A leasing company rents service machines to restaurants and canteens on five-year contracts. Its clients are short of staff to carry full trays from kitchen to table and empties back. It wants a self-driving tray delivery robot with four open shelves, about 1,500 a year. It repairs machines on the client's premises with hand tools, and pays from one fixed budget per unit.

The robot works indoors among guests, on tiles, wood and short carpet, over door sills and short ramps, and is wiped down wet. It drives for about a quarter of a shift. Staff must be able to stop it at once, and push it clear without power. Guests read menus on a 15.6-inch upright display with a 100 x 100 mm fixing, and staff use a touch screen.

The existing dock has two contacts on the centre line, 112 and 138 mm above the floor, and gives 29.4 V and 4.5 A.

The maker assembles robots and has machining, sheet-metal, welding, printing and coating shops. Its suppliers offer castings, mouldings, extrusions, stampings, springs, circuit boards and drives.

| Need | Target or limit |
|---|---|
| Payload | 10 kg on each shelf |
| Trays | 325 x 265 mm, 180 mm clear height, top shelf at most 1,100 mm high |
| Width, depth, height | at most 550, 650, 1,450 mm |
| Aisle | turns on the spot in 700 mm |
| Empty mass | at most 80 kg |
| Speed; emergency stop | 1.2 m/s; within 0.7 m |
| Floor | 8-degree ramps, 15 mm sills |
| Charge | 10 h of service, full again within 5 h |
| Hand on top shelf | 200 N down, 175 mm off centre |
| Press on touch screen | 140 N, loaded, all wheels down |
| Water | IP43 |
| Changing motor, battery or board | 30 min |
| Price | at most 7,000 euros |

The designer's answer:

**1. Loads from floor and guests**

Four shelves carry 40 kg. With a 66 kg robot that is 106 kg; I size the drive for 110. An 8-degree ramp then pulls back with 110 x 9.81 x sin 8° = 150 N. For margin I give the suspension travel for 17 mm sills and 10-degree ramps.

**2. Turning in a 700 mm aisle**

Two driven wheels stand on the middle line, with a castor near each corner. The farthest point, a lower corner of the head, is about 330 mm from the turning centre, so the robot sweeps 660 mm. Driven wheels in the rear castor row would shorten the drive's wiring, but the same corner would sweep over 1,000 mm.

**3. Keeping the driven tyres on the floor**

With rigid wheels, a 15 mm sill under the front castors lifts the middle by about 8 mm and the tyres lose grip. An arm hinged to the frame would follow the floor, but drive torque would load and unload it. So each wheel slides upright on two 16 mm shafts, 18 mm down and 20 mm up.

- Two soft coil springs per wheel, 1.5 N/mm each, keep the tyre down in hollows. A 20 N/mm foam spring between them adds load as the frame sinks.
- The payload sinks the frame by 392 / (4 x 25 + 2 x 23) = 2.7 mm, castor springs included. This adds 62 N to each tyre. The pair goes from about 310 N empty to about 440 N loaded.
- The tyre is 56.5 mm outboard of the shafts. On a 15 mm sill, loaded, the bushes take (110 + 17.7 x 23) x 0.0565 = 29 N m. I choose 70 mm long ball bushes; I expect a pair to allow about 39 N m, which the supplier must confirm.

**4. Torque at each wheel**

| | N m per wheel |
|---|---|
| Needed on 8 degrees: 150 x 0.0825 / 2 | 6.2 |
| Motor, rated | 5.5 |
| Motor, peak | 15 |
| Spring-applied brake | 10 |

The ramp also needs a grip of 150 / 440 = 0.34. A geared motor would run cooler there, but it adds a reducer, a coupling and a wheel bearing. The price decides for a bought 165 mm hub motor without a reducer. Its two 6003 bearings share 220 N with the robot standing loaded. A milled aluminium block and a steel cap clamp the flats of its 16 mm axle.

**5. Getting the nose over a sill**

A 75 mm castor wheel meeting a 15 mm edge needs a push of 1.33 times its load. A 70 mm roller at the nose, 9 mm clear of the floor when empty, meets the edge only 6 mm above its lowest point and needs 0.68 times, or 0.88 times when the payload lowers it by 2.7 mm. It strikes first and lifts the nose.

**6. A frame of plates and posts**

A welded tube frame needs a jig, and its holes must be machined after welding. Casting dies don't pay at 1,500 a year. I stack laser-cut steel plates on posts and supports with M6 threads: base 5 mm, castor plates 6, top plate 4, deck 5. The battery lies on the base plate, where its mass steadies the robot. A steel tunnel over it carries the electronics tray.

**7. Two columns for four shelves**

A single rear mast leaves more open sides, but a hand on a shelf's front edge would then bend it with 200 N at over 400 mm. Columns at both ends support each shelf twice.

- The hand at 175 mm makes 35 N m. Each end takes half, through screws 100 mm apart: 175 N, plus 50 N direct.
- A 140 N press on the leaning screen has a level part of 116 N. If the two front uprights took it alone, they would see 36 MPa at the lowest shelf's holes. Even tripled at the holes' edges, that is 108 MPa; 6063-T6 yields at about 170, and is lighter than steel high up.
- The uprights are 100 mm apart, which is also the display's fixing.
- The shelves' bent aluminium carriers vary in length. Hollow M10 screws in the uprights are run up to each carrier before it is clamped, so the columns aren't pulled together.
- A pitch of 211 mm leaves 200 mm clear and puts the top shelf at 987 mm. The flat of each shelf is 356 x 390 mm.

**8. Covers that are wiped down**

Thermoformed covers have cheaper tools, but their screw bosses and ribs must be glued in. At this volume injection-moulded ABS suits the price better. Walls are mostly 3 mm; the tall column covers have 3.8 mm for the length of flow. The main level joints are 1 mm wide and hold 1.5 mm foam tape. The columns' upright seams have a tongue behind a lip.

**9. Seeing and stopping**

The lidar looks through a slot under the deck. Two 12 mm posts cross it in front, and two broad hollow supports behind hide part of the rear view. Depth cameras and ultrasonic sensors watch the space in front, and a sensor over each shelf watches its load.

One stop button stands behind the head, hard to see from the front. A second one, in series with it, sits on the front cover between display and head, 975 mm up. On the head's face a level push of 45 N would lift the empty robot's front castors; here it takes 168 x 2 x 163 / 975 = 56 N.

Either button makes the driver slow the robot at 1.5 m/s²: 1.2² / (2 x 1.5) = 0.48 m, plus reaction. The brakes close 1 to 1.5 s later. A quarter-turn knob at the back opens both brakes by cable, without power.

**10. Battery and cables**

The battery holds 25.6 x 18 = 461 Wh, all of which 10 h at a mean of 46 W would use up. The dock fills it in 18 / 4.5 = 4 h, plus the time for which the current tapers off at the end. Left on, the electronics' 35 W would take 1.2 A of that and make it 18 / 3.3 = 5.5 h, so the control board switches both computers and their screens off while the dock charges. The robot is started on the touch screen, so a hand on a shelf wakes them: the shelf sensors stay on. Without a start they go off again after five minutes. The harness climbs through the hollow supports and both columns. Each motor lead has a free loop for the slide's travel.

**Making**

- Plates, brackets, tunnel and tray: laser-cut, bent where needed, powder-coated or zinc-plated.
- Posts: sawn from bar, turned and tapped. Uprights and rear supports: extruded, sawn, drilled and tapped.
- Axle blocks: milled, with bush seats and axle slot in one set-up.
- Covers, liners, shelf tops, shelf undercovers and wheel guards: moulded ABS with drafted walls. Lenses: moulded polycarbonate.
- Bought: motors, castors, roller, shafts, bushes, battery, driver, computers, screens, cameras, lidar and ultrasonic sensors.

**Assembly**

1. Screw lower posts and guide shafts to the base plate; add axle blocks, springs and bridges, then the motors from below.
2. Fit wheel guards, castor plates, upper posts, castors, roller, brake release and battery tunnel.
3. Close the frame with the top plate and lidar; add base top and fascia.
4. Slide in tray and battery from behind; fit shells and skirt.
5. Bolt the uprights to the deck, and the deck to the frame. Pull the harness through.
6. Fit well floor, liners and shelves, then display, neck, head and column covers. Plug in the front stop button as its cover goes on.

For service, a motor comes out downward after four cap screws, its plug and its brake cable. The battery slides out backward once the rear skirt, the rear shell and two screws are off and its leads are unplugged. The tray does so with both skirts and both shells off, two nuts loosened and its leads unplugged.

**Check against the brief**

- Payload: to be tested at 10 kg a shelf.
- Trays: met; 356 x 390 mm flat for 325 x 265 mm trays, 200 mm clear where 180 is asked, top shelf at 987 mm of 1,100. Over the top shelf the neck leans in, and leaves about 360 mm of the 390 at a height of 180 mm.
- Size: open until the larger base is drawn; now 490 x 584 x 1,290 mm over contacts and head.
- Aisle: open for the same reason; now 660 mm, with only 20 mm to spare each side.
- Mass: 66 kg now; base, ballast and battery may add 14 kg at most, which is still to be weighed up.
- Speed: not shown; 840 degrees/s on a 165 mm tyre gives 1.21 m/s, but the tyre flattens under load. The motor's supplier must confirm a higher speed, also on a low battery.
- Emergency stop: to be tested; about 0.55 m expected. One button is reached from behind the head, the other from the front. A hard blow on the front one can tip the empty robot backward, at 647 x 163 / 975 = 108 N at the latest, so the castors' wider stance must be tested with such blows too.
- Ramps: to be tested. They exceed the motor's rated torque, so they must be short; its supplier must say for how long it can give 6.2 N m. Short carpet adds drag, still to be measured both driven and pushed by hand.
- Sills: to be tested square on. A full-height sill under one side only can stop the robot, and one met askew loads the bushes to their limit. Routes must cross sills square on, which the leasing company has yet to be asked about; if they can't, the slides need stronger bushes and the castors more travel.
- Service time per charge: missed once the battery has aged; a new one is to be tested, with 10 h at an expected mean of 46 W and no reserve. The battery must be large enough to last 10 h at the measured mean even at the end of the five-year contract; this costs mass and room. Non-stop driving gives about 4 h. Recharge: to be tested; about 4 h and the taper after 10 h of service, with the computers off, but longer than 5 h if a battery of more than 5 x 4.5 = 22.5 Ah was run flat.
- Hand on shelf: to be tested.
- Press on screen: missed with all castors turned inward, otherwise to be tested. With the castors trailing, it takes about 280 N off the front ones, which carry about 380 N loaded. Turned inward, they lose about 340 N of 340, and more as the frame leans back on its springs, so they lift. Empty, the front castors carry only (647 - 310) / 2 = 168 N, and a level push of 168 x 2 x 163 / 1,212 = 45 N at the head lifts them. From there the robot can tip, at 647 x 163 / 1,212 = 87 N at the latest, so staff push it low on the column. Guests may push at the head too, so safety among them is missed: the castors must stand farther out on a larger base, perhaps with ballast. The stance has to be worked out and tested with the robot empty; it costs mass and room in the aisle. About 45 mm farther out, where the base fills the 700 mm aisle, and at the full 80 kg, the robot still tips at 785 x (163 + 45) / 1,212 = 135 N at the latest, which may not be enough.
- IP43: to be tested with water.
- Dock: met when empty; the contacts' middles are on the centre line, 112 and 138 mm up. The payload lowers them by 2.7 mm, so docking with full shelves is to be tested.
- 30-minute changes: to be tested.
- Price: not costed. Hub motors without reducers, laser-cut plates and moulded covers serve it, but suppliers' quotes must be added up against the 7,000 euros before release.

Two changes are not yet in the model that follows, and both hold up its release: the castors' wider stance, without which people could be hurt, and the larger battery, which needs room in the base.

design.py (build123d, millimetres) builds the pieces and their assembly, and ends with product, the parts list, where each made piece names the folder of its shop programs. Its other words: bodies: what moves as one, the first standing still; joins: how the copies of a body hold; joints: a tree, each at 0 in the pose drawn; stops: copies that meet at the end of a range; couples: gears, screws, belts and cables; rolls: how it runs on the floor; springs: their two ends; cables: drawn only; order: each copy with the way it comes from, and how far; show: about six seconds of the product at work; along: threaded on before the wire is fixed; bends: pressed aside as the other moves; carries: the load of its use; yearly: how many are made in a year; spec: the ratings, loads, sizes and flows of such a product; drives: what moves each axis; tools: tool points with their payload. Part 1 of 5:

FILE: design.py
"""Restaurant tray delivery robot. It faces -y; the origin is on the floor between the drive wheels."""

import math
from functools import cache

from build123d import *


def sin(degrees):
    return math.sin(math.radians(degrees))


def cos(degrees):
    return math.cos(math.radians(degrees))


def tan(degrees):
    return math.tan(math.radians(degrees))


def ease(value, start, end):
    """Runs smoothly from 0 at start to 1 at end."""
    f = min(max((value - start) / (end - start), 0), 1)
    return f * f * (3 - 2 * f)


def four(x, y):
    return [(i * x, j * y) for j in (-1, 1) for i in (-1, 1)]


# ---------------------------------------------------------------- skin
WALL = 3.0  # moulded covers
COVER_WALL = 3.8  # the two tall column covers, for the length of flow
INSIDE_R, ROOT_R, REBATE_R = WALL / 2, 1, 0.6  # in the inside corners of mouldings: where walls meet, at the roots of ribs, wells and thin walls, and behind a liner's lip
SEAM = 0.15  # half the gap between two covers
JOINT, TAPE = 1, (1.5, 2.6)  # the gap of a sealed joint, and the foam tape that is squeezed in it by a third
TONGUE, TONGUE_PLAY = (3.5, 1.55, 3.8), 0.25  # of the column covers, behind the liners' lips: its length, and how far its two faces lie under the skin
FINGER = (2, 2.6, 6, 64)  # ribs that reach across a side seam behind the other half: thickness, height, reach, length
SHELL_FINGER_Z, COVER_FINGER_Z = {-1: (100, 140), 1: (120, 152)}, {-1: (275, 293), 1: (284,)}  # of the front and the rear half, in turn
RIB_T = 1.8  # at a rib's tip
SHELL_RIBS, SHELL_RIB_Z, SHELL_RIB_GRIP = (44, 68), (90, 118), 8  # notched, they grip the caster plate's front edge and pass knocks to it
COVER_RIBS, COVER_RIB_Z = (35, 65), {-1: (272, 575), 1: (272, 1050)}  # they back the column covers against the uprights
DRAFT, PIN_DRAFT = 1.5, 0.6  # of upright walls and of cored holes
PLAN = (245, 275, 850, 900, 75, 10)  # half width, half length, radius of the sides, ends and corners, and how far the sides' centres cross over for draft at the seam

SKIRT_Z, SKIRT_BEVEL = (31, 83), (3, 2)  # bevel: height, depth
SHELL_Z, SHELL_IN, SHELL_FOOT_RISE = 79, 3.3, 2.8  # foot of the white shell, inside the skirt; it rises toward the seam for draft
SHELL_EDGE = (137, 204)  # its top edge in front and at the sides
SHELL_RISE = (175, 275)  # where the edge climbs, measured round the plan from the nose
SHELL_BEVEL = (12, 2.0)  # height, depth
STEP_LEAN = 3  # of edges at which a mould's parting steps along its pull
LAP, LAP_TAPE = 7, 5  # dark covers tuck inside the shell; width of the foam tape in the lap
TOP_CREASE, TOP_Z, TOP_IN = SHELL_EDGE[1], 224, 23
STRIPE = [(-138, 162), (-124, 180), (224, 180), (224, 157), (202, 147), (26, 147), (0, 162)]  # y, z
STRIPE_T = 1.4
STRIPE_GATES, GATE_RELIEF = (-60, 50), (8, 0.8)  # y of the gates on the top edges of tip and stripe; length and height of the pocket for each stub in the bed
SIDE_SCREW_Y, SKIRT_SCREW_Z, SHELL_SCREW_Z = -29, 65, 170
REAR_SCREW_X = 110
NOSE_LIP = (46, -279, 199)  # half width, y, z of the camera pouch's lip
NOSE_ROOT = (64, 112, 127, -245)  # half widths below and above, bottom z and y of the pouch's root inside the fascia
NOSE_TILT = 38  # slope of the camera facet
NOSE_FACET, NOSE_BEVEL = [(39, 4), (98, 46)], (18, 62)  # its edge, across and up the slope; radius of its corners, and the slant of the bevel round it
NOSE_WINDOW = (78, 10, 212)  # length, height, z
NOSE_GLASS = (82, 20, 1)  # bonded behind the window
BAR_X, BAR_Z, BAR_SIZE = 127, 163, (71, 14)  # front light bars
PORT_Z, PORT_D = 155, (16, 24)
SONAR_X, SONAR_Z, SONAR_D = (123, 151), 212, 13
SONAR_SUNK, SONAR_L = 5, 11  # behind the skin, and the length of a transducer
PORT_TUBE, PORT_CAMERA_BACK = 13, 16  # behind the skin
SWITCH_HOLE = (19.2, 12.9)  # standard cut-out of a snap-in rocker switch
SWITCH_POCKET = (30, 24, 6)  # the rocker ends behind the plinth, out of reach of walls and dock
PLINTH = (84, 125, 48, 272.5)  # half width, middle z, height and y of the flat for the dock contacts

BODY_IN, BODY_Z, BODY_CREASE, BODY_CHAMFER = 7, 248, 269, 20
WELL_Y, WELL_Z, WELL_R = 215, 315, 38  # the U between the columns
LINER_Z = WELL_Z + WELL_R - 1  # seam between the liners and the well, behind the lowest shelf
FLARE_Z = (480, 440, 405, 376)
NECK_Z, REAR_TOP, REAR_SHOULDER = 1055, 1129, 52
COLUMN_TOP = NECK_Z + SEAM - JOINT
# Sections round the U, down the column, through four steps of its bend and along the floor:
# half width of the liner's face; half width and depth of the seam; half width and depth of the cover's crease.
FRONT_ROWS = [(132, 138, 21, 122, 44), (133, 139, 21, 122, 44), (136, 142, 21, 123, 44), (142, 148, 21, 127, 44), (152, 158, 20, 136, 43),
              (165, 173, 17, 166, 44), (177, 188, 13, 198, 33), (185, 197, 9, 212, 21), (190, 202, 7, 218, 14)]
REAR_ROWS = [(85, 91, 21, 85, 47), (86, 92, 21, 85, 47), (90, 96, 21, 87, 47), (98, 104, 21, 94, 47), (112, 118, 20, 108, 47),
             (131, 140, 17, 142, 49), (155, 167, 13, 190, 38), (178, 190, 9, 211, 22), (190, 202, 7, 218, 14)]
FLOOR_ROWS = [(190, 202, 7, 218, 14), (198, 210, 7, 227, 14), (204, 216, 7, 233, 14), (208, 220, 7, 237, 14), (209, 221, 7, 238, 14)]
PANEL_Y, PANEL_X, PANEL_Z, PANEL_R = -257, 99.5, 399, 8  # floor of the recessed front panel
PANEL_MOUTH = (-271, 107.5, 348, 42)  # y, half width, bottom z, corner radius
AD_SIZE, AD_Z = (196, 347), 773.5  # window for the 193.6 x 344.2 active area of a 15.6-inch 16:9 panel

LEAN = 34  # of neck and head
NECK_BEND = (1083, 60)  # z at which the neck starts to lean, inside radius
NECK_PULL = 75  # the neck cover leaves its mould so far above the horizontal
HOOK_Z, HOOK_R, HOOK_Y = 1218, 35, -92
# Neck sections: half width of the liner's face; half width and depth of the seam and of the crease; half width and depth of the panel.
NECK_ROWS = {"foot": (132, 138, 21, 122, 44.6, PANEL_X, 42), "knee": (130, 136, 19, 120, 38.5, 95, 33), "elbow": (123, 129, 17, 114, 38.5, 90, 33),
             "crest": (122, 128, 15, 113, 38, 89, 35), "top": (121, 127, 11, 113, 30, 88, 29)}
HEAD_AT = (-255, 1212)  # y, z of the middle of the face
HEAD_PLAN = (143, 95, 1500, 1500, 42, 0)
HEAD_ROWS = [(-4, 0.2), (-15, 0.6), (-33, 2.5), (-37, 6.5)]  # depth, inset
HEAD_PAD = (160, 96, 18)  # length, height, corner radius
TOUCH_SIZE, TOUCH_BEVEL = (219, 124), 5
MIC_PITCH, MIC_V, FACE_CAMERA_V = 35, 78, -81

SHELF_PLAN = (226, 223, 800, 900, 60, 0)
SHELF_Z = [343 + 211 * k for k in range(4)]  # undersides
SHELF_T, SHELF_WALL, SHELF_END = 11, 2.8, 213.5
SIDE_LIP = (10, 45, 135, 178)  # rise, half length of its crest and of its foot, x of its foot
END_LIP = (20, 66, 125, 195, 203)  # rise, half length of its crest and of its foot, y of its foot and of its crest
LENS = (103, 6, 14)  # half length, height at the ends and in the middle
LENS_PLAY = (0.4, 0.2)  # in its window, at each end and above; its flange closes the gap from behind

# ---------------------------------------------------------------- frame and running gear
CLEAR = {3: 3.4, 4: 4.5, 5: 5.5, 6: 6.6}  # clearance holes, ISO 273 medium
WIDE = {3: 4, 4: 5.2}  # in mouldings whose screws stand over 400 apart: the play takes up their scatter in shrinkage
BASE_Z, CASTER_PLATE_Z, TOP_PLATE_Z, DECK_Z = (34, 39), (100, 106), (196, 200), (249, 254)
POST_AF, POST_STUD, POST_THREAD = 14, 16, 16  # hexagon posts with M6 ends
POSTS = [(s * x, y) for x, y in ((60, -235), (195, -105), (195, 105), (86, 243)) for s in (-1, 1)]  # four for the front casters, and two for each rear one
CASTER_PLATE_FRONT = -254
SKIRT_LUGS = [(48, 257), (222, 98)]
CLIP = (18, 24, 34, 4, 16)  # width, foot, leg, thickness, foot hole from the wall
SLOT_POSTS, SLOT_POST_D = [(-149, -176), (149, -176)], 12
SUPPORTS, SUPPORT_SIZE = [(-168, 124), (168, 124)], (14, 76)
SUPPORT_PORT, SUPPORT_DUCT = 31, (9, 48)  # screw ports and cable duct
DUCT_WINDOW, DUCT_Y, GROMMET_T = (11, 40), 127, 1  # in the plates at both ends of a duct
SEAL_GAP, SEAL_T, SEAL_H = 2, 3, 7  # foam collars round all that passes through the base top, squeezed by a third
LID_SCREWS = [(s * x, y) for x, y in ((172, -203), (171, -153), (203, -62), (196, -12), (75, -12), (175, 205)) for s in (-1, 1)]
SWIVEL_ROOM, HATCH, HATCH_Y = 69, (180, 120), (-125, 168)  # round each caster in the base plate; headroom for plugs in the top plate
LIDAR_D, LIDAR_H, LIDAR_HOLES, LIDAR_DISH = 76, 50, 22, 104
LIDAR_PLATE, LIDAR_PLATE_SCREWS = (112, 112, 3), four(48, 48)  # under the top plate

WHEEL_D, WHEEL_W, WHEEL_X = 165, 45, 181.5  # 6.5-inch hub motor
AXLE_Z = WHEEL_D / 2
STATOR, SLOTS, MAGNETS, AIR_GAP = (110, 24), 27, 30, 0.6  # diameter and width of the laminations
BEARING, BEARING_X = (17, 35, 10), 14  # 6003-2RS
HUB_D, AXLE_D, AXLE_FLATS, AXLE_COLLAR = 130, 16, 14, 22
BRAKE, BRAKE_X, BRAKE_GLAND = (90, 12), 143, (14, 134)  # diameter and width, inner face; length and z of the lead's socket
MOTOR_PLUG = (11, 28, 8)  # diameter, length and nose: the lead is plugged in at the motor, which comes out downward
BRAKE_LEVER, LEVER_SWING, BRAKE_ABUTMENT = (4, 5, 38, 62), (12, 14), (33, 38, 140)  # hand release: its section and radii; lean and swing; y and z of its cable's abutment
# All four casters are on the frame, each on a spring of its own, and each drive wheel slides upright on two shafts.
# Soft coil springs keep a tyre down in a hollow; a stiff foam spring beside them adds to its load as the payload lowers the frame.
# So the two tyres carry 310 N empty and 440 N with 40 kg, whether the robot brakes, climbs or stands.
SLIDE_X, GUIDE_Y, GUIDE_D, GUIDE_THREAD = 125, 42, 16, 15
DROOP, BUMP = 18, 20  # travel: a 17 mm sill under any wheel, or the foot or the crest of a 10-degree ramp
DROOP_PAD, BUMP_SLEEVE, BUFFER_BORE = (32, 3), 20, 15.6  # rubber washer under the block; diameter of the sleeve inside each spring; both grip their shaft
BUSH, BUSH_PLAY, BUSH_SHOULDER = (28, 70), 0.025, (17, 4)  # LM16LUU linear ball bush, long for the moment of the overhung wheel; its play in the H7 seat, where retaining compound holds it; bore and thickness of the shoulder over it
BLOCK, BLOCK_R, BLOCK_GAP, LEAD_IN = (34, 118), 4, 52, 0.5  # axle block: width and length, its corners, the gap for the cap between its bosses
CAP, CAP_HOLES, CAP_THREAD, CAP_PINCH = (34, 46, 10), (9, 15), 13, 0.4  # its screws take 4 N m
BRIDGE, BRIDGE_SCREW_Y = (26, 112, 10), 22  # joins the shafts' tops and takes the springs
WHEEL_SPRING = (2, 25.5, 8.5, 86)  # wire, outside, active coils and free length: 1.5 N/mm, and 50 N as fitted
SPRING_AID, AID_SQUEEZE, AID_STUD = 25, 0.5, 8  # diameter of the foam spring, 20 N/mm
WHEEL_WINDOW, BRAKE_WINDOW, AXLE_WINDOW = (50, 170), (140, 98), (104, 52)  # in the base plate; inner end and width of the parts through which brake and axle come out downward
CASTERS, CASTER_D, CASTER_W, CASTER_TRAIL = four(144, 187), 75, 50, 24
CASTER_TOP, CASTER_HOLES = (77, 67, 3), four(30.5, 25.5)  # standard castor plate with holes at 61 x 51
CASTER_BARREL, CASTER_STEM, CASTER_TRAVEL = (30, 25, 67), (12, 27, 4), (-3, 8)  # outside, bore and height; the stem's diameter, guide and collar; its travel down and up
CASTER_SPRING = (3, 24)  # wire and outside: 25 N/mm
REAR_PLATE = [(88, 135), (180, 92), (210, 92), (210, 130), (200, 213), (173, 243), (76, 253), (76, 232), (88, 215)]  # over a rear caster
REAR_CORNER = 24  # the base plate reaches round a rear caster to within this of its axis
ROLLER_AT, ROLLER_D, ROLLER_W = (-228, 44), 70, 30  # y, z
ROLLER_HOLES = [(x, y) for x in (-25, 25) for y in (-205, -240)]
ROLLER_TOP, ROLLER_AXLE = (64, 51, 4), 10  # the roller is first to strike a sill, and lifts the whole nose
PLATE_IN, GUARD_T, GUARD_GAP = 4.8, 2.2, 0.4  # the base plate and the wheels' guards close the base to under 1 mm
HOUSE_X, HOUSE_Y, HOUSE_DRAFT = (91, 209), (-87, 87), 1  # inside of a wheel house at its foot
HOUSE_FLANGE = (72, 80)  # x and y at which its flange round the rear caster starts
HOUSE_SCREWS, HOUSE_TAB, HOUSE_NOTCH, BOWDEN_HOLE = [(130, -97), (219, 70), (82, 100)], 18, (20, 12), 9
CUP_Z, CUP_R = 58, (67.5, 52)  # the castors' cups narrow above this height; inside radii at foot and top
GUARD_Y, GUARD_SCREWS = 113.5, [(x, y) for x in (-56, 56) for y in (-150, -205)]

UPRIGHT, UPRIGHT_X, UPRIGHT_PORT = (40, 20, 800), 50, 14  # 100 apart for the VESA 100 screen
UPRIGHT_WALL = 5  # of its two faces
UPRIGHT_Y = WELL_Y + WALL + UPRIGHT[1] / 2
UPRIGHT_OUT = WELL_Y + WALL + UPRIGHT[1]
SHELF_SCREW = 20  # above a shelf's underside
SHELF_SLEEVE, SLEEVE_KEY = (10, 1, 9.5), 5.5  # hollow adjusting screws in the uprights, run up to a carrier before its screws clamp it: thread, pitch and length; hexagon
SLEEVE_THREAD = 7.5  # deep, so that a sleeve goes back behind the liner's face
LINER_PLAY = 1  # each way, at all holes of a liner but those of its two lower screws, which locate it
LINER_SEAT = (7, 1.2)  # sunk for the liners' button heads
PLASTIC_PRESS = 0.12  # oversize of plastic that is pressed in
LINER_SCREW_Z = [z + SHELF_T / 2 for z in SHELF_Z[1::2]]  # behind two of the shelves
STUDS, STUD_BALL, STUD_SOCKET = four(140, 226), (7, 11), (12, 11, 6)  # ball studs for the covers' wings: ball and its height; socket and its mouth's height
FRONT_COVER_SCREW_Z, REAR_COVER_SCREW_Z, BRACKET_SCREW_Z = (460, 1022), (300, 620, 1035), 1038
COVER_HOLE = 5  # for 4 mm screws in the long mouldings, whose length scatters
VESA_Z = (AD_Z - UPRIGHT_X, AD_Z + UPRIGHT_X)  # VESA MIS-D 100
FLOOR_SCREWS, FLOOR_WELL = four(110, 120), 9.5
CARRIER, CARRIER_T, CARRIER_FLANGE = (185, 200), 5, (62, 27)  # half sizes; half width and top of the end flanges
CARRIER_END = SHELF_END
CARRIER_BEND, CARRIER_WAY = 1.5 * CARRIER_T, (194, 12)  # inside radius; y and diameter of the hole for the lights' leads
CARRIER_WINDOW, CARRIER_PITCH = (50, 80), 105
CLINCH = {4: (5.4, 7.9), 5: (6.4, 8.7)}  # hole and body of the self-clinching nuts
WASHER, LOCK_NUTS = (10, 5.3, 1), {4: (7, 3.2, 5), 5: (8, 4.7, 6.2)}  # ISO 7089 M5; ISO 10511: across flats, height of the hexagon and in all
CARRIER_Z = SHELF_T - SHELF_WALL - CARRIER_T
UNDER_T, UNDER_RIBS, UNDER_SCREWS, UNDER_SEAT = 2, (20, 100, 156), four(203, 40), 2.6
CARRIER_SCREWS = four(145, 170) + [(0, -175), (0, 175), (-95, 0), (95, 0)]  # they hold the undercover up to the carrier
CARRIER_SEAT, CARRIER_PAD = (7, 1.7), 10.4  # flat, so that their button heads sit wherever the threads are: diameter and depth; the pad behind each
HEAD_BRACKET = (150, 1010, 45, 4)  # width, bottom z, reach up the slope past the head's middle, thickness
HEAD_SCREWS, NECK_SCREWS, BEZEL_SCREWS, BEZEL_BOSS_W = four(58, 28), four(30, 32), four(126, 52), -12
AD_RIM, TOUCH_T, MIC_T, FACE_CAMERA_T = 11, 6, 2.5, 6  # frame round the advertising screen; depths of what lies behind the bezel
HEAD_WAY_D = 22  # cable way into the head

# ---------------------------------------------------------------- electrics
BATTERY, BATTERY_Y = (136, 224, 88), 54  # it slides out backward once the rear skirt and shell are off
BATTERY_FOOT, BATTERY_SCREWS = (100, 20, 4), [(x, 177) for x in (-35, 35)]
BATTERY_PAD = (100, 40, 7)  # under the cover's front end; 10 thick when free
COVER_T, COVER_PLAY, COVER_Y = 1.5, 1.5, (-62, 248)  # battery cover: a tunnel that carries the tray
COVER_FOOT, COVER_FOOT_END, COVER_SCREWS = 18, 76, [(x, y) for x in (-80, 80) for y in (-48, 62)]
COVER_Z = BASE_Z[1] + BATTERY[2] + BATTERY_PAD[2]
TRAY_Z, TRAY_PLAY, TRAY_STEP = COVER_Z + COVER_T, 0.3, 180  # the tray with the boards and the driver straddles the cover and slides out backward; y at which its flanges deepen
TRAY_STUDS, TRAY_FLANGE, TRAY_SLOT = [(-36, 124), (214, 110)], (117, 103), 4.4  # y and z of the studs that its open slots slide onto; lower edges of its flanges
TRAY_STUD = (4, 10, 4)  # self-clinching stud: thread, length and hole
STANDOFF, STANDOFF_HOLE = 8, 4.2
BOARD_T, BOARD_Z = 1.6, TRAY_Z + STANDOFF
POWER_BOARD, POWER_BOARD_Y, POWER_HOLES = (150, 100), 197, four(62, 44)  # its fuse and plugs face the rear shell
CONTROL_BOARD, CONTROL_BOARD_Y, CONTROL_HOLES = (120, 70), -24, four(55, 30)
DRIVER, DRIVER_Y, DRIVER_HOLES = (110, 70, 28), 90, four(62, 25)
DRIVER_SOCKETS, DRIVER_SOCKET_Z, MOTOR_SOCKET_Y = 44, 18, 107  # pitch and height; y of the motors' sockets in its sides
POWER_PLUGS = {"battery": (-50, 36), "drive": (38, 36), "dock": (-58, 20), "switch": (58, 31), "stop": (36, 20), "brakes": (-22, 2), "release": (-56, 2),
               "navigation": (-42, -43), "display": (4, -43), "control": (45, -43)}
CONTROL_PLUGS = {"power": (27, 27), "driver": (-16, 27), "shelf lights": (-31, 27), "shelf sensors": (2, 27), "navigation": (50, 0)}
SONAR_PLUGS, LIGHT_PLUG, FRONT_PLUG_Y = (27, 42), 11, -27
PIN_PITCH, XT60_PITCH = 2.5, 7.2  # JST XH, and Amass XT60
LEAD_CLIP, LEAD_Z = (45, 6), TOP_PLATE_Z[0] - 6  # y of the motor leads' clips and their reach from the bridges; where the leads leave the houses
FASCIA_PLUG, FASCIA_PLUG_AT, PLUG_CLIP_T = (18, 38, 9), (105, -137), 1.5  # an in-line plug on each side parts the fascia's leads from the tray's
RELEASE_AT, RELEASE_BODY, RELEASE_FOOT = (-130, 248, 135), (36, 33, 36), (62, 20, 3)  # the brakes' hand release: the middle of its face, its case and its foot
RELEASE_KNOB, RELEASE_FACE, RELEASE_TURN, RELEASE_CAM = (40, 11, 13), (50, 3), 90, 10  # diameter, and heights of disc and bar; the flange round it; its turn; radius at which it draws the cables
RELEASE_SCREWS = [(-RELEASE_AT[0] + u, 230) for u in (-25, 25)]  # in both rear caster plates
SENSOR_BOARD, SENSOR_HOLES, SENSOR_UP, SENSOR_BOSS = (50, 24), 20, 55, 5  # shelf sensor
SENSOR_EYE, SENSOR_WINDOW = (6, 5.4), (12, 0.7)  # diameter and depth of the dish in the liner through which it looks; the pane behind it
UNIT, UNIT_HOLES, UNIT_Y = (146, 78, 32), (80, 30), 159  # case of each computer
UNIT_FLANGE = 3  # of these cases and of the speakers
SOCKET, SOCKET_PITCH, SOCKET_Z = (16, 4, 9), 28, 15  # on these cases
PLUG_ROOM = 40  # before a socket, for a straight plug and the bend behind it
SPEAKERS, SPEAKER, SPEAKER_HOLES = [(-150, -30), (150, -30)], (34, 72, 20), 42
CAMERA, HEAD_CAMERA_V = (88, 18, 20), -80  # depth cameras
CAMERA_HOLES, CAMERA_SIDE_HOLES = 30, 20
CAMERA_S = (NOSE_WINDOW[2] - NOSE_LIP[2]) / sin(NOSE_TILT) + WALL / 2 / tan(NOSE_TILT)  # up the facet from the lip
USB_SOCKET, USB_WAY = (8.4, 2.6), (15, 9)  # USB-C; the opening that passes its plug's 12.4 x 6.5 body
FASCIA_FOOT = (4, 1.4, 100)  # a rib at each side's end stands on the top plate, against the push of the tape: height, thickness, length
FASCIA_SCREW, SENSOR_BRACKET_SCREWS = (95, -230, 213), [(-70, -213), (70, -213)]  # x, y, z of the bosses' ends
SENSOR_BRACKET_T, SENSOR_BRACKET_BACK = 2, -204
LIGHT_STRIP = (212, 180)  # x and length of the shelves' LED strips
SPLITTER, SHELF_PLUG, SHELF_SOCKET = (24, 14, 8), (6, 9.5), 8  # of the shelf lights: its nose passes the liner and enters the socket in the carrier
CONTACT, CONTACT_PITCH, CONTACT_HOLES, SWITCH_X = (70, 10, 4), 26, 25, 62
STOP_Y, STOP_D, STOP_HOLE, STOP_KEY = -112, 16, 16.2, (1.7, 17.9)  # IEC 60947-5-1 16 mm panel hole with its keyway
FRONT_STOP_Z = 975  # the second stop button, on the front cover between the screen and the head's bracket


# ---------------------------------------------------------------- outlines and sculpted bodies
def level(z):
    return Plane.XY.offset(z)


def upright(y):
    """The plane at y with x across and z up; its normal is -y."""
    return Plane.XZ.offset(-y)


def outline(plane, points, radius=0):
    """A polygon; radius is one for all corners or one for each."""
    face = Face(Wire.make_polygon([(u, v, 0) for u, v in points]))
    radii = radius if isinstance(radius, (list, tuple)) else [radius] * len(points)
    for (u, v), r in zip(points, radii):
        if r:
            face = face.fillet_2d(r, [face.vertices().sort_by_distance((u, v, 0))[0]])
    return plane * (face if face.normal_at().Z > 0 else -face)


def both_sides(half):
    return [*half, *((-u, v) for u, v in reversed(half))]


def lofted(faces, ruled=True):
    return Solid.make_loft([f.outer_wire() for f in faces], ruled)


def flowing(sections, start=None, end=None):
    """A smooth solid through polygons given as (plane, points). Each corner runs on a spline that never overshoots.
    start, end: the direction in which the corners leave the first and reach the last section."""
    rings = [[plane.from_local_coords(p) for p in points] for plane, points in sections]
    spine = [plane.from_local_coords((0, 20)) for plane, _ in sections]
    steps = [(b - a).length for a, b in zip(spine, spine[1:])]
    places = [sum(steps[:k]) for k in range(len(rings))]
    rails = []
    for points in zip(*rings):
        rates = [(q - p) / h for p, q, h in zip(points, points[1:], steps)]
        slopes = [Vector(*(2 * u * v / (u + v) if u * v > 1e-12 else 0 for u, v in zip(p, q))) for p, q in zip(rates, rates[1:])]
        first, last = (Vector(way) * rate.dot(Vector(way)) if way else rate for way, rate in ((start, rates[0]), (end, rates[-1])))
        slopes = [first, *slopes, last]
        poles = [points[0], *(pole for k, h in enumerate(steps) for pole in (points[k] + slopes[k] * (h / 3), points[k + 1] - slopes[k + 1] * (h / 3))), points[-1]]
        rails.append(Edge.make_bspline(poles, [places[0]] * 2 + [p for p in places for _ in range(2)] + [places[-1]] * 2, 3))
    faces = [Face.make_surface_from_curves(a, b) for a, b in zip(rails, rails[1:] + rails[:1])]
    body = Solid(Shell(faces + [Face(Wire.make_polygon(rings[k])) for k in (0, -1)]))
    return body if body.volume > 0 else Solid(body.wrapped.Reversed())


def block(x, y, z):
    return Solid.make_box(x[1] - x[0], y[1] - y[0], z[1] - z[0], Plane((x[0], y[0], z[0])))


def peg(start, way, length, d, draft=0.0):
    """A round boss or pin of diameter d at its start; a positive draft widens it."""
    plane = Plane(start, z_dir=way)
    return Solid.make_cone(d / 2, d / 2 + length * tan(draft), length, plane) if draft else Solid.make_cylinder(d / 2, length, plane)


def well(floor, way, length, d, t=0.0):
    """A screw well that opens along way from its floor, grown by t."""
    return peg(Vector(floor) - Vector(way) * t, way, length, d + 2 * t, DRAFT).rotate(Axis(floor, way), 70)


def countersink(mouth, way, d, t=0.0):
    """The seat of an ISO 10642 head in a face whose normal is way, grown by t."""
    head, height, _ = HEADS["ISO10642"][d]
    return peg(Vector(mouth) - Vector(way) * (height + t), way, height + t + 1, head - 2 * height + t, 45)


def rib(x, y, z):
    """An upright rib at x that thickens from its tip at y[0] to its root at y[1]."""
    return lofted([outline(upright(v), [(x - w, z[0] - g), (x + w, z[0] - g), (x + w, z[1] + g), (x - w, z[1] + g)])
                   for v in y for g in [abs(v - y[0]) * tan(PIN_DRAFT)] for w in [RIB_T / 2 + g]])


def fingers(side, inset, z, wall):
    """The ribs on both flanks at z that reach across the seam; inset is that of the skin, and they are trimmed in the middle of the wall."""
    t, height, reach, length = FINGER
    inside = on_wall(inset + wall, z, 0, y=0).origin.X

    def section(s, y, low, high):
        x0, x1, half = s * (inside - height - y * tan(PIN_DRAFT) + low), s * (inside + high), t / 2 + y * tan(PIN_DRAFT) / 2
        return outline(upright(side * y), [(x0, z - half), (x1, z - half), (x1, z + half), (x0, z + half)])

    room = stack([(z - 2 * t, inset + wall / 2), (z + 2 * t, inset + wall / 2)])
    return [lofted([section(s, -reach, 0, -0.7), section(s, SEAM, 0, -SEAM)]) + (lofted([section(s, y, 0, wall) for y in (SEAM, length)]) & room) for s in (-1, 1)]


def notches(shape, skin=None, shortest=0.01):
    """The edges at which two faces meet in an inside corner; with skin, only those that lie behind it."""
    sides, found = {}, []
    for face in shape.faces():
        for edge in face.edges():
            sides.setdefault(edge, []).append(face)
    for edge, faces in sides.items():
        if len(faces) == 2 and edge.length > shortest:
            first, second = (face.normal_at(edge @ 0.5) for face in faces)
            if first.get_angle(second) > 40 and first.cross(second).dot(edge % 0.5) < 0 and (skin is None or skin.shell().distance_to(edge @ 0.5) > 1):
                found.append(edge)
    return ShapeList(found)


def largest(shape):
    return shape.solids().sort_by(SortBy.VOLUME)[-1]


@cache
def centres(plan):
    """The centres of a plan's side, corner and end arcs, in the quarter of +x and +y."""
    a, b, side, end, r, cross = plan
    x, y = a - r, b - r
    for _ in range(40):
        x = a - side + math.sqrt((side - r) ** 2 - (y + cross) ** 2)
        y = b - end + math.sqrt((end - r) ** 2 - x * x)
    return Vector(a - side, -cross), Vector(x, y), Vector(0, b - end)


def barrel(plane, inset=0.0, plan=PLAN):
    """A rectangle with bowed sides and round corners, set in by inset."""
    _, b, side, _, r, cross = plan
    s, c, e = centres(plan)
    p, q = (c + (c - centre).normalized() * (r - inset) for centre in (s, e))
    m = c + ((p + q) / 2 - c).normalized() * (r - inset)
    seam, waist = (Vector(s.X + math.sqrt((side - inset) ** 2 - (y + cross) ** 2), y) for y in (0, p.Y / 2))
    quarter = [(v.X, v.Y) for v in (waist, p, m, q)][0 if cross else 1:]
    half = [(seam.X, 0), *quarter, (0, b - inset), *((-u, v) for u, v in reversed(quarter))]
    ring = (half + [(-u, -v) for u, v in half]) * 2
    return plane * Face(Wire([Edge.make_three_point_arc(*ring[k:k + 3]) for k in range(0 if cross else 1, len(ring) // 2, 2)]))


def stack(rows, plan=PLAN):
    """A solid through (z, inset) rows of one plan."""
    return lofted([barrel(level(z), inset, plan) for z, inset in rows])


def round_the_plan(run):
    """The point of the plan that lies run from the nose, toward +x, and the way out there."""
    _, _, side, end, r, _ = PLAN
    s, c, e = centres(PLAN)
    first, second = (math.atan2((c - centre).X, (c - centre).Y) for centre in (e, s))
    left = abs(run)
    if left <= end * first:
        centre, radius, turn = e, end, left / end
    elif (left := left - end * first) <= r * (second - first):
        centre, radius, turn = c, r, first + left / r
    else:
        centre, radius, turn = s, side, second + (left - r * (second - first)) / side
    out, flip = Vector(math.sin(turn), math.cos(turn)), math.copysign(1, run)
    point = centre + out * radius
    return Vector(flip * point.X, -point.Y), Vector(flip * out.X, -out.Y)


def on_wall(inset, z, lean, x=None, y=None, side=1):
    """A plane on a side wall (at y < 0) or an end wall (at x) of the base, its normal outward and its y axis up the wall."""
    s, _, e = centres(PLAN)
    if x is None:
        radius, centre = PLAN[2] - inset, Vector(side * s.X, -s.Y, z)
        out = Vector(side * math.sqrt(radius ** 2 - (y + s.Y) ** 2), y + s.Y) / radius
    else:
        radius, centre = PLAN[3] - inset, Vector(0, side * e.Y, z)
        out = Vector(x, side * math.sqrt(radius ** 2 - x * x)) / radius
    return Plane(centre + out * radius, x_dir=Vector(0, 0, 1).cross(out), z_dir=out * cos(lean) + Vector(0, 0, sin(lean)))


def shifted(points, t):
    """An open polyline moved by t to its left, with mitred corners."""
    ways = [(Vector(*b) - Vector(*a)).normalized() for a, b in zip(points, points[1:])]
    lefts = [Vector(-w.Y, w.X) for w in ways]
    moves = [(p + q) / (1 + p.dot(q)) for p, q in zip([lefts[0], *lefts], [*lefts, lefts[-1]])]
    return [(u + t * m.X, v + t * m.Y) for (u, v), m in zip(points, moves)]


def toward(a, b, f):
    return tuple(p + (q - p) * f for p, q in zip(a, b))


def crossing(a, b, c, d):
    """Where the lines a-b and c-d meet."""
    u, v, w = Vector(*b) - Vector(*a), Vector(*d) - Vector(*c), Vector(*c) - Vector(*a)
    return toward(a, b, w.cross(v).Z / u.cross(v).Z)


def folded(plane, points, t, r):
    """The section of a bent sheet: points run along one face, and the metal lies to their left."""
    turns = [(Vector(*b) - Vector(*a)).cross(Vector(*c) - Vector(*b)).Z > 0 for a, b, c in zip(points, points[1:], points[2:])]
    near, far = [0, *(r + t * left for left in turns), 0], [0, *(r + t * (not left) for left in turns), 0]
    return outline(plane, [*points, *reversed(shifted(points, t))], near + far[::-1])


# Base. In the functions below t is the depth under the skin: 0 gives the outside, WALL the room inside.
def skirt_inset(z):
    return (SKIRT_Z[1] - SKIRT_BEVEL[0] - z) * tan(DRAFT)


def shell_inset(z):
    return SHELL_IN + (z - SHELL_Z) * tan(DRAFT)


def top_inset(z):
    return shell_inset(z) + WALL + JOINT


@cache
def skirt_body(t):
    low, high = SKIRT_Z
    if t:
        return stack([(z, skirt_inset(z) + t) for z in (low - t, high + t)])
    return stack([(low, skirt_inset(low)), (high - SKIRT_BEVEL[0], 0), (high, SKIRT_BEVEL[1])])


@cache
def shell_body(t):
    return stack([(z, shell_inset(z) + t) for z in (SHELL_Z - t, SHELL_EDGE[1] + 10 + t)])


def shell_half(side):
    """The room of the front or the rear shell, above its drafted foot."""
    foot = [(side * SEAM, SHELL_Z + SHELL_FOOT_RISE), (side * (PLAN[1] - 10), SHELL_Z)]
    return Solid.extrude(outline(Plane.YZ.offset(-300), [*foot, (side * 300, SHELL_Z), (side * 300, 300), (side * SEAM, 300)]), (600, 0, 0))


@cache
def over_shell():
    """All that lies above the front shell's bevelled edge, which climbs at the corners."""
    height, depth = SHELL_BEVEL
    rise, sections = SHELL_EDGE[1] - SHELL_EDGE[0], []
    for run in range(-465, 466, 15):
        edge = SHELL_EDGE[0] + rise * ease(abs(run), *SHELL_RISE)
        slope = rise * (ease(abs(run) + 0.5, *SHELL_RISE) - ease(abs(run) - 0.5, *SHELL_RISE))
        crease = edge - height * math.hypot(1, slope)
        lip = (shell_inset(edge) + depth, edge)
        foot = toward(lip, (shell_inset(crease), crease), 2)
        point, out = round_the_plan(run)
        plane = Plane(point, x_dir=-out, z_dir=(-out).cross(Vector(0, 0, 1)))
        sections.append((plane, [foot, lip, (15, edge), (15, TOP_Z), (-5, TOP_Z), (-5, foot[1])]))
    return flowing(sections)


@cache
def rear_shell_body(t):
    height, depth = SHELL_BEVEL
    edge, crease = SHELL_EDGE[1], SHELL_EDGE[1] - height
    body = shell_body(t) if t else stack([(SHELL_Z, SHELL_IN), (crease, shell_inset(crease)), (edge, shell_inset(edge) + depth)])
    x, z, h, y = PLINTH
    flats = [outline(upright(y - t - back), [(-w, z - v), (w, z - v), (w, z + v), (-w, z + v)], 6 + back - t)
             for back in (0, 12) for w, v in [(x + back - t, h / 2 + back - t)]]
    width, height, depth = SWITCH_POCKET
    pocket = lofted([outline(upright(y - down), [(SWITCH_X + i, z + j) for i, j in both_sides([(width / 2 + g, -height / 2 - g), (width / 2 + g, height / 2 + g)])], 3 + g)
                     for down in (depth + t, -1) for g in [t + (depth - down) * tan(10)]])
    return body + lofted(flats) - pocket


def stripe_prism(side, gap=0.0):
    ring = [STRIPE[-1], *STRIPE, STRIPE[0]]
    return Solid.extrude(outline(Plane.YZ.offset(side * 170), shifted(ring, gap)[1:-1], 1.5), (side * 90, 0, 0))


def facet(t=0.0):
    """The plane of the sloping camera facet on the nose, its origin on the lip."""
    return Plane((0, *NOSE_LIP[1:]), x_dir=(1, 0, 0), z_dir=(0, -sin(NOSE_TILT), cos(NOSE_TILT))).offset(-t)


@cache
def top_body(t):
    """The dark top of the base with its chamfer and nose."""
    foot = SHELL_EDGE[0] - 2 * LAP - t
    profile = shifted([(top_inset(foot), foot), (top_inset(TOP_CREASE), TOP_CREASE), (TOP_IN, TOP_Z), (TOP_IN + 10, TOP_Z)], -t)
    body = stack([(z, inset) for inset, z in profile[:3]])
    (half, y, z), (below, above, bottom, root) = NOSE_LIP, NOSE_ROOT
    top = z + (root - y) * tan(NOSE_TILT) + 8
    lip = outline(upright(y + t), both_sides([(half - 2 - t, z - 3 + t * 0.6), (half + 2 - t, z + 8)]), [13 - t, 0, 0, 13 - t])
    back = outline(upright(root + t), both_sides([(below - t, bottom + t * 0.6), (above - t, top)]), [34 - t, 0, 0, 34 - t])
    (radius, slant), edge = NOSE_BEVEL, both_sides(NOSE_FACET)
    bevel = lofted([outline(facet(w), shifted([edge[-1], *edge, edge[0]], -g)[1:-1], [radius + g, 0, 0, radius + g])
                    for w in (-1, 75) for g in [w * tan(slant) - t / cos(slant)]])
    return (body + (lofted([lip, back]) & bevel & block((-200, 200), (-300, 0), (foot + 1, TOP_Z - t - 0.5)))).split(facet(t), Keep.BOTTOM)


def lid_hollows(t):
    """The screw wells and the dish round the lidar."""
    wells = [well((x, y, TOP_PLATE_Z[1] + WALL), (0, 0, 1), 30, 9, t) for x, y in LID_SCREWS]
    return [*wells, peg((0, 0, TOP_Z - 6 - t), (0, 0, 1), 15, LIDAR_DISH - 4 + 1.5 * t, 20)]


@cache
def lid_body(t):
    return top_body(t).cut(*lid_hollows(t))


def sonar_pockets(t):
    """The shallow ovals round each pair of ultrasonic ports."""
    middle, length = sum(SONAR_X) / 2, SONAR_X[1] - SONAR_X[0] + SONAR_D + 5
    with BuildSketch(upright(-225)) as ovals:
        with Locations((-middle, SONAR_Z), (middle, SONAR_Z)):
            SlotOverall(length + 2 * t, SONAR_D + 4 + 2 * t)
    return [Solid.extrude(oval, (0, -50, 0)) - top_body(0.8 + t) for oval in ovals.sketch.faces()]


def front_y(x, z):
    """Where the fascia's outside lies."""
    inset = top_inset(min(z, TOP_CREASE)) + (TOP_IN - top_inset(TOP_CREASE)) * max(z - TOP_CREASE, 0) / (TOP_Z - TOP_CREASE)
    return on_wall(inset, z, 0, x=x, side=-1).origin.Y


def port_cone(t):
    return peg((0, front_y(0, PORT_Z) + 2 + t, PORT_Z), (0, -1, 0), 4, PORT_D[0] + t, 63)


def lid_zone(gap):
    """What belongs to the base top rather than to the fascia, grown by gap. Its edge is square to the chamfer and to the facet, and lies over the fascia's."""
    slope = math.degrees(math.atan2(TOP_Z - TOP_CREASE, TOP_IN - top_inset(TOP_CREASE)))
    corner = (TOP_IN + WALL * tan(slope / 2) - gap * cos(slope), TOP_Z - WALL - gap * sin(slope))
    low, high = ((corner[1] + v * cos(slope), corner[0] - v * sin(slope)) for v in (-2, 10))
    lid = stack([(TOP_PLATE_Z[0], low[1]), low, high])
    front = facet().from_local_coords((0, (TOP_Z - NOSE_LIP[2]) / sin(NOSE_TILT) - WALL * tan(NOSE_TILT / 2) - gap))
    rear = [(SEAM - gap + TOP_CREASE * tan(STEP_LEAN), 0), (300, 0), (300, 300), (SEAM - gap, 300), (SEAM - gap, TOP_CREASE)]
    return lid.split(Plane(front, z_dir=facet().y_dir), Keep.TOP) + Solid.extrude(outline(Plane.YZ.offset(-300), rear), (600, 0, 0))


# Body. Sections round the U are drawn with x across and the depth behind the liner's face upward.
def u_plane(side, y, z, angle):
    deep = Vector(0, side * cos(angle), -sin(angle))
    return Plane((0, side * y, z), x_dir=(1, 0, 0), z_dir=Vector(1, 0, 0).cross(deep))


def bend_stations(side):
    """Plane, row and mitre angle of each section from the column down to the well floor."""
    y, z = WELL_Y - WELL_R, WELL_Z + WELL_R
    places = [(WELL_Y, h, 0) for h in FLARE_Z] + [(y + WELL_R * cos(a), z - WELL_R * sin(a), a) for a in (0, 22.5, 45, 67.5, 90)]
    return [(u_plane(side, *p), row, 60 * ease(p[2], 0, 90)) for p, row in zip(places, FRONT_ROWS if side < 0 else REAR_ROWS)]


def floor_stations(side):
    step = (WELL_Y - WELL_R) / (len(FLOOR_ROWS) - 1)
    return [(u_plane(side, WELL_Y - WELL_R - k * step, WELL_Z, 90), row, 60) for k, row in enumerate(FLOOR_ROWS)]


def mitre_line(row, mitre):
    return row[1:3], (row[1] - 8 * cos(mitre), row[2] + 8 * sin(mitre))


def cover_half(row, mitre, t):
    seam, heel = mitre_line(row, mitre)
    near, far = shifted([seam, toward(seam, row[3:5], 1.7)], t)
    start = [toward(crossing(near, far, seam, heel), far, -0.15)] if t else [heel, seam]
    return [*start, far, (far[0], 130 + t)]


def round_the_u(side, half):
    """The bend and the floor of one half of the U, from a function that gives half of each section."""
    bend, floor = ([(plane, both_sides(half(row, mitre))) for plane, row, mitre in stations(side)] for stations in (bend_stations, floor_stations))
    return flowing(bend, start=(0, 0, 1)), flowing(floor, end=(0, 1, 0))


def liner_half(row, mitre, gap=2 * SEAM):
    seam, heel = shifted(mitre_line(row, mitre), gap)
    _, corner, end = shifted([(0, 0), (row[0], 0), row[1:3]], WALL)
    return [(row[0], 0), crossing((row[0], 0), row[1:3], seam, heel), crossing(corner, end, seam, heel), corner]


def column(side, points):
    """The straight part of a column through (half width, depth) points; the rear one has round shoulders."""
    arches = []
    for x, depth in points:
        less = REAR_ROWS[0][1] - x
        top, r = (NECK_Z + 20, 0) if side < 0 else (REAR_TOP - less, REAR_SHOULDER - less)
        arches.append(outline(upright(side * (WELL_Y + depth)), both_sides([(x, FLARE_Z[0]), (x, top)]), [0, r, r, 0]))
    return lofted(arches)


def along_seam(side, section):
    """Solids that run along a column's upright seams. section: from a row, the outer and the inner (half width, depth) points, from the well outward."""
    outer, inner = section(bend_stations(side)[0][1])
    flares = [flowing([(plane, [(s * x, depth) for x, depth in (*near, *far[::-1])]) for plane, row, _ in bend_stations(side) for near, far in [section(row)]], start=(0, 0, 1))
              for s in (-1, 1)]
    return (column(side, outer) - column(side, inner)).fuse(*flares)


def tongue(row):
    (length, outer, inner), (x, depth), lean = TONGUE, row[1:3], (row[1] - row[0]) / row[2]
    return [(x - outer - lean * length, depth - length), (x - outer + lean * 0.5, depth + 0.5)], [(x - inner + 0.1, depth - length), (x - inner, depth + 0.5)]


def rebate(row):
    (length, outer, _), (x, depth), lean = TONGUE, row[1:3], (row[1] - row[0]) / row[2]
    rows = [(x - outer + TONGUE_PLAY + lean * v, depth + v) for v in (-length - TONGUE_PLAY, 1)]
    return rows, [(u - WALL, v) for u, v in rows]


def panel_recess(t):
    y, x, z, r = PANEL_MOUTH
    top = NECK_Z + 40
    return lofted([outline(upright(v + t), both_sides([(w + t * 0.6, h - t * 0.2), (w + t * 0.6, top)]), [c, 0, 0, c])
                   for v, w, h, c in ((y, x, z, r), (PANEL_Y, PANEL_X, PANEL_Z, PANEL_R))])


@cache
def cover_body(side, t):
    """One half of the white U: the body's plan, trimmed by the flared band that runs round the well."""
    profile = shifted([(BODY_IN + BODY_CHAMFER, BODY_Z), (BODY_IN, BODY_CREASE), (BODY_IN, REAR_TOP + 30)], -t)
    if t:
        profile[0] = toward(profile[1], profile[0], 1.3)
    prism = stack([(z, inset) for inset, z in profile])
    post = column(side, cover_half(bend_stations(side)[0][1], 0, t)[-3:-1])
    body = post.fuse(*round_the_u(side, lambda row, mitre: cover_half(row, mitre, t))) & prism
    if side < 0:
        return body - panel_recess(t)
    return body.cut(*(well((x, UPRIGHT_OUT + COVER_WALL, z), (0, 1, 0), 40, 10, t) for x in (-UPRIGHT_X, UPRIGHT_X) for z in REAR_COVER_SCREW_Z))

def cover_shell(side):
    """A column cover with its ribs, the bosses for its stud sockets, the tongues that go behind its liner and the fingers at its seam."""
    top = COLUMN_TOP if side < 0 else 1200
    zone = stack([(BODY_Z - 5, BODY_IN + BODY_CHAMFER - 0.6), (BODY_Z + 8, BODY_IN + BODY_CHAMFER - 0.6)])
    skin = largest((cover_body(side, 0) - cover_body(side, COVER_WALL) - zone) & block((-300, 300), sorted((side * SEAM, side * 300)), (0, top)))
    skin = skin.fillet(INSIDE_R, [edge for edge in notches(skin, cover_body(side, 0)) if not edge.is_closed])
    half_wall, inside = (stack([(z, BODY_IN + t) for z in (BODY_CREASE, NECK_Z)]) for t in (COVER_WALL / 2, COVER_WALL))
    ribs = [(rib(x, (side * (UPRIGHT_OUT + 2 * SEAM), side * PLAN[1]), COVER_RIB_Z[side]) & half_wall) - panel_recess(COVER_WALL / 2) for u in COVER_RIBS for x in pair(u)]
    (d, depth, _), way = STUD_SOCKET, (0, side, 0)
    bosses = [(peg(mouth, way, 40, d + 4, PIN_DRAFT) & half_wall).cut(peg(mouth, way, depth, d + 0.25, -PIN_DRAFT), peg(mouth, way, 40, d - 1, -PIN_DRAFT) & inside)
              for mouth in STUD_MOUTHS if mouth.Y * side > 0]
    tongues = along_seam(side, tongue) & block((-300, 300), (-300, 300), (LINER_Z + 2, top))
    cover = skin.fuse(*ribs, *bosses, *tongues.solids(), *(finger for z in COVER_FINGER_Z[side] for finger in fingers(side, BODY_IN, z, COVER_WALL)))
    roots = [edge for edge in notches(cover, shortest=100) if any(abs(abs(edge.center().X) - x) < RIB_T for x in COVER_RIBS)]
    wells = [edge for edge in notches(cover, shortest=55) if edge.is_closed and abs(edge.center().X) < 2 * UPRIGHT_X]
    return cover.fillet(ROOT_R, roots + wells)


@cache
def liner_shell(side):
    face, seam, heel, corner = liner_half(bend_stations(side)[0][1], 0)
    post = column(side, [face, seam]) - column(side, [corner, toward(corner, heel, 1.2)])
    rebates = along_seam(side, rebate) & block((-300, 300), (-300, 300), (LINER_Z + 1.5, 1200))
    liner = largest((post + round_the_u(side, liner_half)[0] - rebates) & block((-300, 300), (-300, 300), (LINER_Z + SEAM, COLUMN_TOP if side < 0 else 1200)))
    liner = liner.fillet(INSIDE_R, [edge for edge in notches(liner) if abs(edge.center().Y) < WELL_Y + WALL + 1])
    return liner.fillet(REBATE_R, notches(liner))


# Neck and head
def neck_plane(y, z, angle):
    return u_plane(-1, -y, z, -angle)


def neck_stations():
    """Planes and rows of the neck: its foot and bend up to the top of the slope, and the rest with the hook."""
    z, r = NECK_BEND
    rows = NECK_ROWS
    bend = [(neck_plane(-WELL_Y, h, 0), rows["foot"]) for h in (NECK_Z + SEAM, (NECK_Z + z) / 2)]
    bend += [(neck_plane(r - WELL_Y - r * cos(LEAN * f), z + r * sin(LEAN * f), LEAN * f), toward(rows["foot"], rows["knee"], ease(f, 0, 1))) for f in (0, 0.25, 0.5, 0.75, 1)]
    knee = bend[-1][0].origin
    cz = HOOK_Z - HOOK_R
    cy = knee.Y + (cz + HOOK_R * sin(LEAN) - knee.Z) * tan(LEAN) + HOOK_R * cos(LEAN)
    blends = [rows["elbow"], toward(rows["elbow"], rows["crest"], 0.6), rows["crest"], toward(rows["crest"], rows["top"], 0.65), rows["top"]]
    hook = [(neck_plane(cy - HOOK_R * cos(a), cz + HOOK_R * sin(a), a), row) for k, row in enumerate(blends) for a in [LEAN + (90 - LEAN) * k / 4]]
    slope = [(neck_plane(*toward((knee.Y, knee.Z), (hook[0][0].origin.Y, hook[0][0].origin.Z), f), LEAN), toward(rows["knee"], rows["elbow"], f)) for f in (0.02, 0.5, 0.98)]
    return bend + slope, hook + [(neck_plane(HOOK_Y + 12, HOOK_Z, 90), rows["top"])]


def neck_loft(half):
    bend, hook = neck_stations()
    return flowing([(plane, both_sides(half(row))) for plane, row in bend + hook], start=(0, 0, 1))


def hook_end(lean, t):
    seam = NECK_ROWS["top"][2]
    return Plane((0, HOOK_Y + 3, HOOK_Z + seam), x_dir=(1, 0, 0), z_dir=(0, cos(lean), sin(lean))).offset(-t)


def neck_front(row, t):
    """Half a section of the neck's cover, from its seam to its panel."""
    _, x2, n2, x1, n1, panel, floor = row
    crown = min((x1 ** 2 - panel ** 2) / (2 * PLAN[3]), 0.8 * (n1 - floor) + 2)
    return shifted([(x2, n2), (x1, n1), (panel + 3.5, n1 + crown), (panel, floor), (0, floor)], t)[:-1]


def neck_back(row, t):
    """Half a section of the neck's liner, from its face to its edge."""
    return shifted([(0, 0), (row[0], 0), toward((row[0], 0), row[1:3], 1 - JOINT / row[2])], t)[1:]


@cache
def neck_body(t):
    def half(row):
        n2, points = row[2], neck_front(row, t)
        if t:
            return [toward(points[0], points[1], -0.1 * t), *points[1:]]
        land = toward(points[0], points[1], 0.04)  # blunts the edge at the seam
        return [(land[0] + 0.05, n2), land, *points[1:]]
    return neck_loft(half).split(hook_end(20, t), Keep.BOTTOM)


@cache
def neck_liner_body(t):
    def half(row):
        points = neck_back(row, t)
        return [points[0], toward(points[0], points[1], 1 + 0.1 * t)]
    return neck_loft(half).split(hook_end(-20, t), Keep.BOTTOM)


HEAD = Plane((0, *HEAD_AT), x_dir=(1, 0, 0), z_dir=(0, -cos(LEAN), sin(LEAN)))
PAD_W = HEAD.to_local_coords(neck_stations()[1][0][0].origin).Z + NECK_ROWS["knee"][6]  # the neck's panel, behind the face


@cache
def head_body(t):
    rows = [(inset, w) for w, inset in HEAD_ROWS]
    profile = shifted([*rows, (rows[-1][0] + 10, rows[-1][1])], t)[:-1]
    profile[0] = toward(profile[1], profile[0], 1 + 0.1 * t)
    length, height, r = HEAD_PAD
    pad = [outline(level(w), both_sides([(length / 2 + grow - t, -height / 2 - grow + t), (length / 2 + grow - t, height / 2 + grow - t)]), r + grow - t)
           for w, grow in ((PAD_W + t, 0.3 * t), (PAD_W + 35, 10.5))]
    wells = [well((x, v, BEZEL_BOSS_W - WALL), (0, 0, -1), 30, 6.6, t * 0.7).moved(Location((0, 0, 0.3 * t))) for x, v in BEZEL_SCREWS]
    return (stack([(w, inset) for inset, w in profile], HEAD_PLAN) + lofted(pad)).cut(*wells)


# Shelves
def shelf_plan(z, inset):
    ends = outline(level(z), both_sides([(300, inset - SHELF_END), (300, SHELF_END - inset)]))
    return (barrel(level(z), inset, SHELF_PLAN) & ends).face()


def shelf_prism(inset, z0, z1):
    return lofted([shelf_plan(z, inset + z * tan(1)) for z in (z0, z1)])


@cache
def shelf_body(t):
    """The tray with its swept-up side lips and steep end lips."""
    rise, crest, foot, start = SIDE_LIP
    top, edge, sections = SHELF_T - t, SHELF_PLAN[0] + 4, []
    for y in range(-220, 221, 20):
        z = top + rise * ease(abs(y), foot, crest)
        ramps = [Edge.make_bezier((s * start, top), (s * (start + 22), top), (s * (edge - 26), z), (s * edge, z)) for s in (1, -1)]
        rim = Wire.make_polygon([(edge, z), (edge, -5), (-edge, -5), (-edge, z)], close=False)
        sections.append(upright(y) * Face(Wire([*ramps, *rim.edges(), Edge.make_line((-start, top), (start, top))])))
    rise, crest, foot, toe, brow = END_LIP
    hump = shifted([(foot + 8, SHELF_T - 2.5), (crest, SHELF_T + rise), (0, SHELF_T + rise)], t)[:-1]
    hump = Solid.extrude(outline(upright(-230), both_sides([(hump[0][0], -2), *hump]), [0, 0, 60 - t, 60 - t, 0, 0]), (0, 460, 0))
    face = shifted([toward((toe, SHELF_T), (brow, SHELF_T + rise), f) for f in (-0.4, 1.2)], -t)
    lips = [hump & Solid.extrude(outline(Plane.YZ.offset(-150), [(s * u, v) for u, v in (*face, (219, face[1][1]), (219, face[0][1]))]), (300, 0, 0)) for s in (-1, 1)]
    return lofted(sections, ruled=False).fuse(*lips) & shelf_prism(t, -t, SHELF_T + rise + 5)


def lens_prism(longer, higher, low, side=1):
    """The arched outline of a shelf light, through the shelf's side."""
    half, end, middle = LENS
    arch = [(half + longer + (end - low) * tan(STEP_LEAN), low), (half + longer, end + higher), (half * 0.6, middle + higher)]
    return Solid.extrude(outline(Plane.YZ.offset(side * 210), both_sides(arch), [0, 2, 120, 120, 2, 0]), (side * 30, 0, 0))


# ---------------------------------------------------------------- where covers are screwed on
SKIRT_WALLS = [on_wall(skirt_inset(SKIRT_SCREW_Z), SKIRT_SCREW_Z, -DRAFT, y=SIDE_SCREW_Y, side=s) for s in (-1, 1)]
SIDE_WALLS = [on_wall(shell_inset(SHELL_SCREW_Z), SHELL_SCREW_Z, DRAFT, y=SIDE_SCREW_Y, side=s) for s in (-1, 1)]
REAR_WALLS = [on_wall(shell_inset(SHELL_SCREW_Z), SHELL_SCREW_Z, DRAFT, x=s * REAR_SCREW_X) for s in (-1, 1)]
BAR_WALLS = [on_wall(top_inset(BAR_Z), BAR_Z, DRAFT, x=s * BAR_X, side=-1) for s in (-1, 1)]
CLIP_RISE = (SKIRT_SCREW_Z - BASE_Z[1]) / cos(DRAFT)
LOWER_CLIPS = [wall.location * Pos(0, 0, -WALL - 0.05) for wall in SKIRT_WALLS]
UPPER_CLIPS = [wall.location * Pos(0, 0, -WALL - 0.05) * Rot(0, 0, 180) for wall in SIDE_WALLS + REAR_WALLS]
DECK_CLIPS = [Plane((x, y, DECK_Z[1] + SKIRT_SCREW_Z - BASE_Z[1]), x_dir=(-s, 0, 0), z_dir=(0, s * cos(DRAFT), -sin(DRAFT))).location for x, y in STUDS for s in [math.copysign(1, y)]]
STUD_MOUTHS = [(clip * Pos(0, 0, STUD_BALL[1])).position - Vector(0, math.copysign(STUD_BALL[1] - STUD_SOCKET[2], y), 0) for clip, (_, y) in zip(DECK_CLIPS, STUDS)]
CLIP_FOOT = Plane((0, -CLIP_RISE - CLIP[4] * sin(DRAFT), -CLIP[4] * cos(DRAFT)), x_dir=(1, 0, 0), z_dir=(0, -cos(DRAFT), sin(DRAFT)))
LOWER_CLIP_HOLES, UPPER_CLIP_HOLES, DECK_CLIP_HOLES = ([tuple((clip * CLIP_FOOT.location).position)[:2] for clip in clips] for clips in (LOWER_CLIPS, UPPER_CLIPS, DECK_CLIPS))
LUG_HOLES = [p for x, y in SKIRT_LUGS for p in four(x, y)]
GUARD_HOLES = GUARD_SCREWS + [(s * x, y) for s in (1, -1) for x, y in HOUSE_SCREWS]
GUIDES = [(s * SLIDE_X, y) for s in (1, -1) for y in (-GUIDE_Y, GUIDE_Y)]
BRIDGE_SCREWS = [(s * SLIDE_X, y) for s in (1, -1) for y in (-BRIDGE_SCREW_Y, BRIDGE_SCREW_Y)]
DUCTS = [(x, DUCT_Y) for x, _ in SUPPORTS]
SUPPORT_HOLES = [(x, y + s * SUPPORT_PORT) for x, y in SUPPORTS for s in (-1, 1)]
UPRIGHT_HOLES = [(x + s * UPRIGHT_PORT, y) for x, y in four(UPRIGHT_X, UPRIGHT_Y) for s in (-1, 1)]
SHELF_SCREW_Z = [z + SHELF_SCREW for z in SHELF_Z]
NOSE_CAMERA = facet(WALL + NOSE_GLASS[2] + 0.2).location * Pos(0, CAMERA_S, -CAMERA[2])
SONARS = [(s * x, front_y(x, SONAR_Z) + SONAR_SUNK + SONAR_L, SONAR_Z) for s in (-1, 1) for x in SONAR_X]  # their backs
CONTACT_Z = [PLINTH[1] - CONTACT_PITCH / 2, PLINTH[1] + CONTACT_PITCH / 2]
HOOK_TOP = HOOK_Z + NECK_ROWS["top"][6]
FRONT_STOP = upright(PANEL_Y).location * Pos(0, FRONT_STOP_Z, 0)
FRONT_HALF = block((-300, 300), (-300, -SEAM), (0, 300))
REAR_HALF = block((-300, 300), (SEAM, 300), (0, 300))
CUT, KEEP = Mode.SUBTRACT, Mode.INTERSECT


def pair(x):
    return (-x, x)


def holes(points, d):
    """Round holes in the sketch that is being drawn."""
    with Locations(*points):
        Circle(d / 2, mode=CUT)


def windows(points, size, r):
    with Locations(*points):
        RectangleRounded(*size, r, mode=CUT)


def bores(points, way, length, d, draft=0.0):
    """Cuts round holes into the part that is being built."""
    add([peg(p, way, length, d, draft) for p in points], mode=CUT)


BOARD_HOLES = [(u, v + y) for points, y in ((POWER_HOLES, POWER_BOARD_Y), (CONTROL_HOLES, CONTROL_BOARD_Y), (DRIVER_HOLES, DRIVER_Y)) for u, v in points]
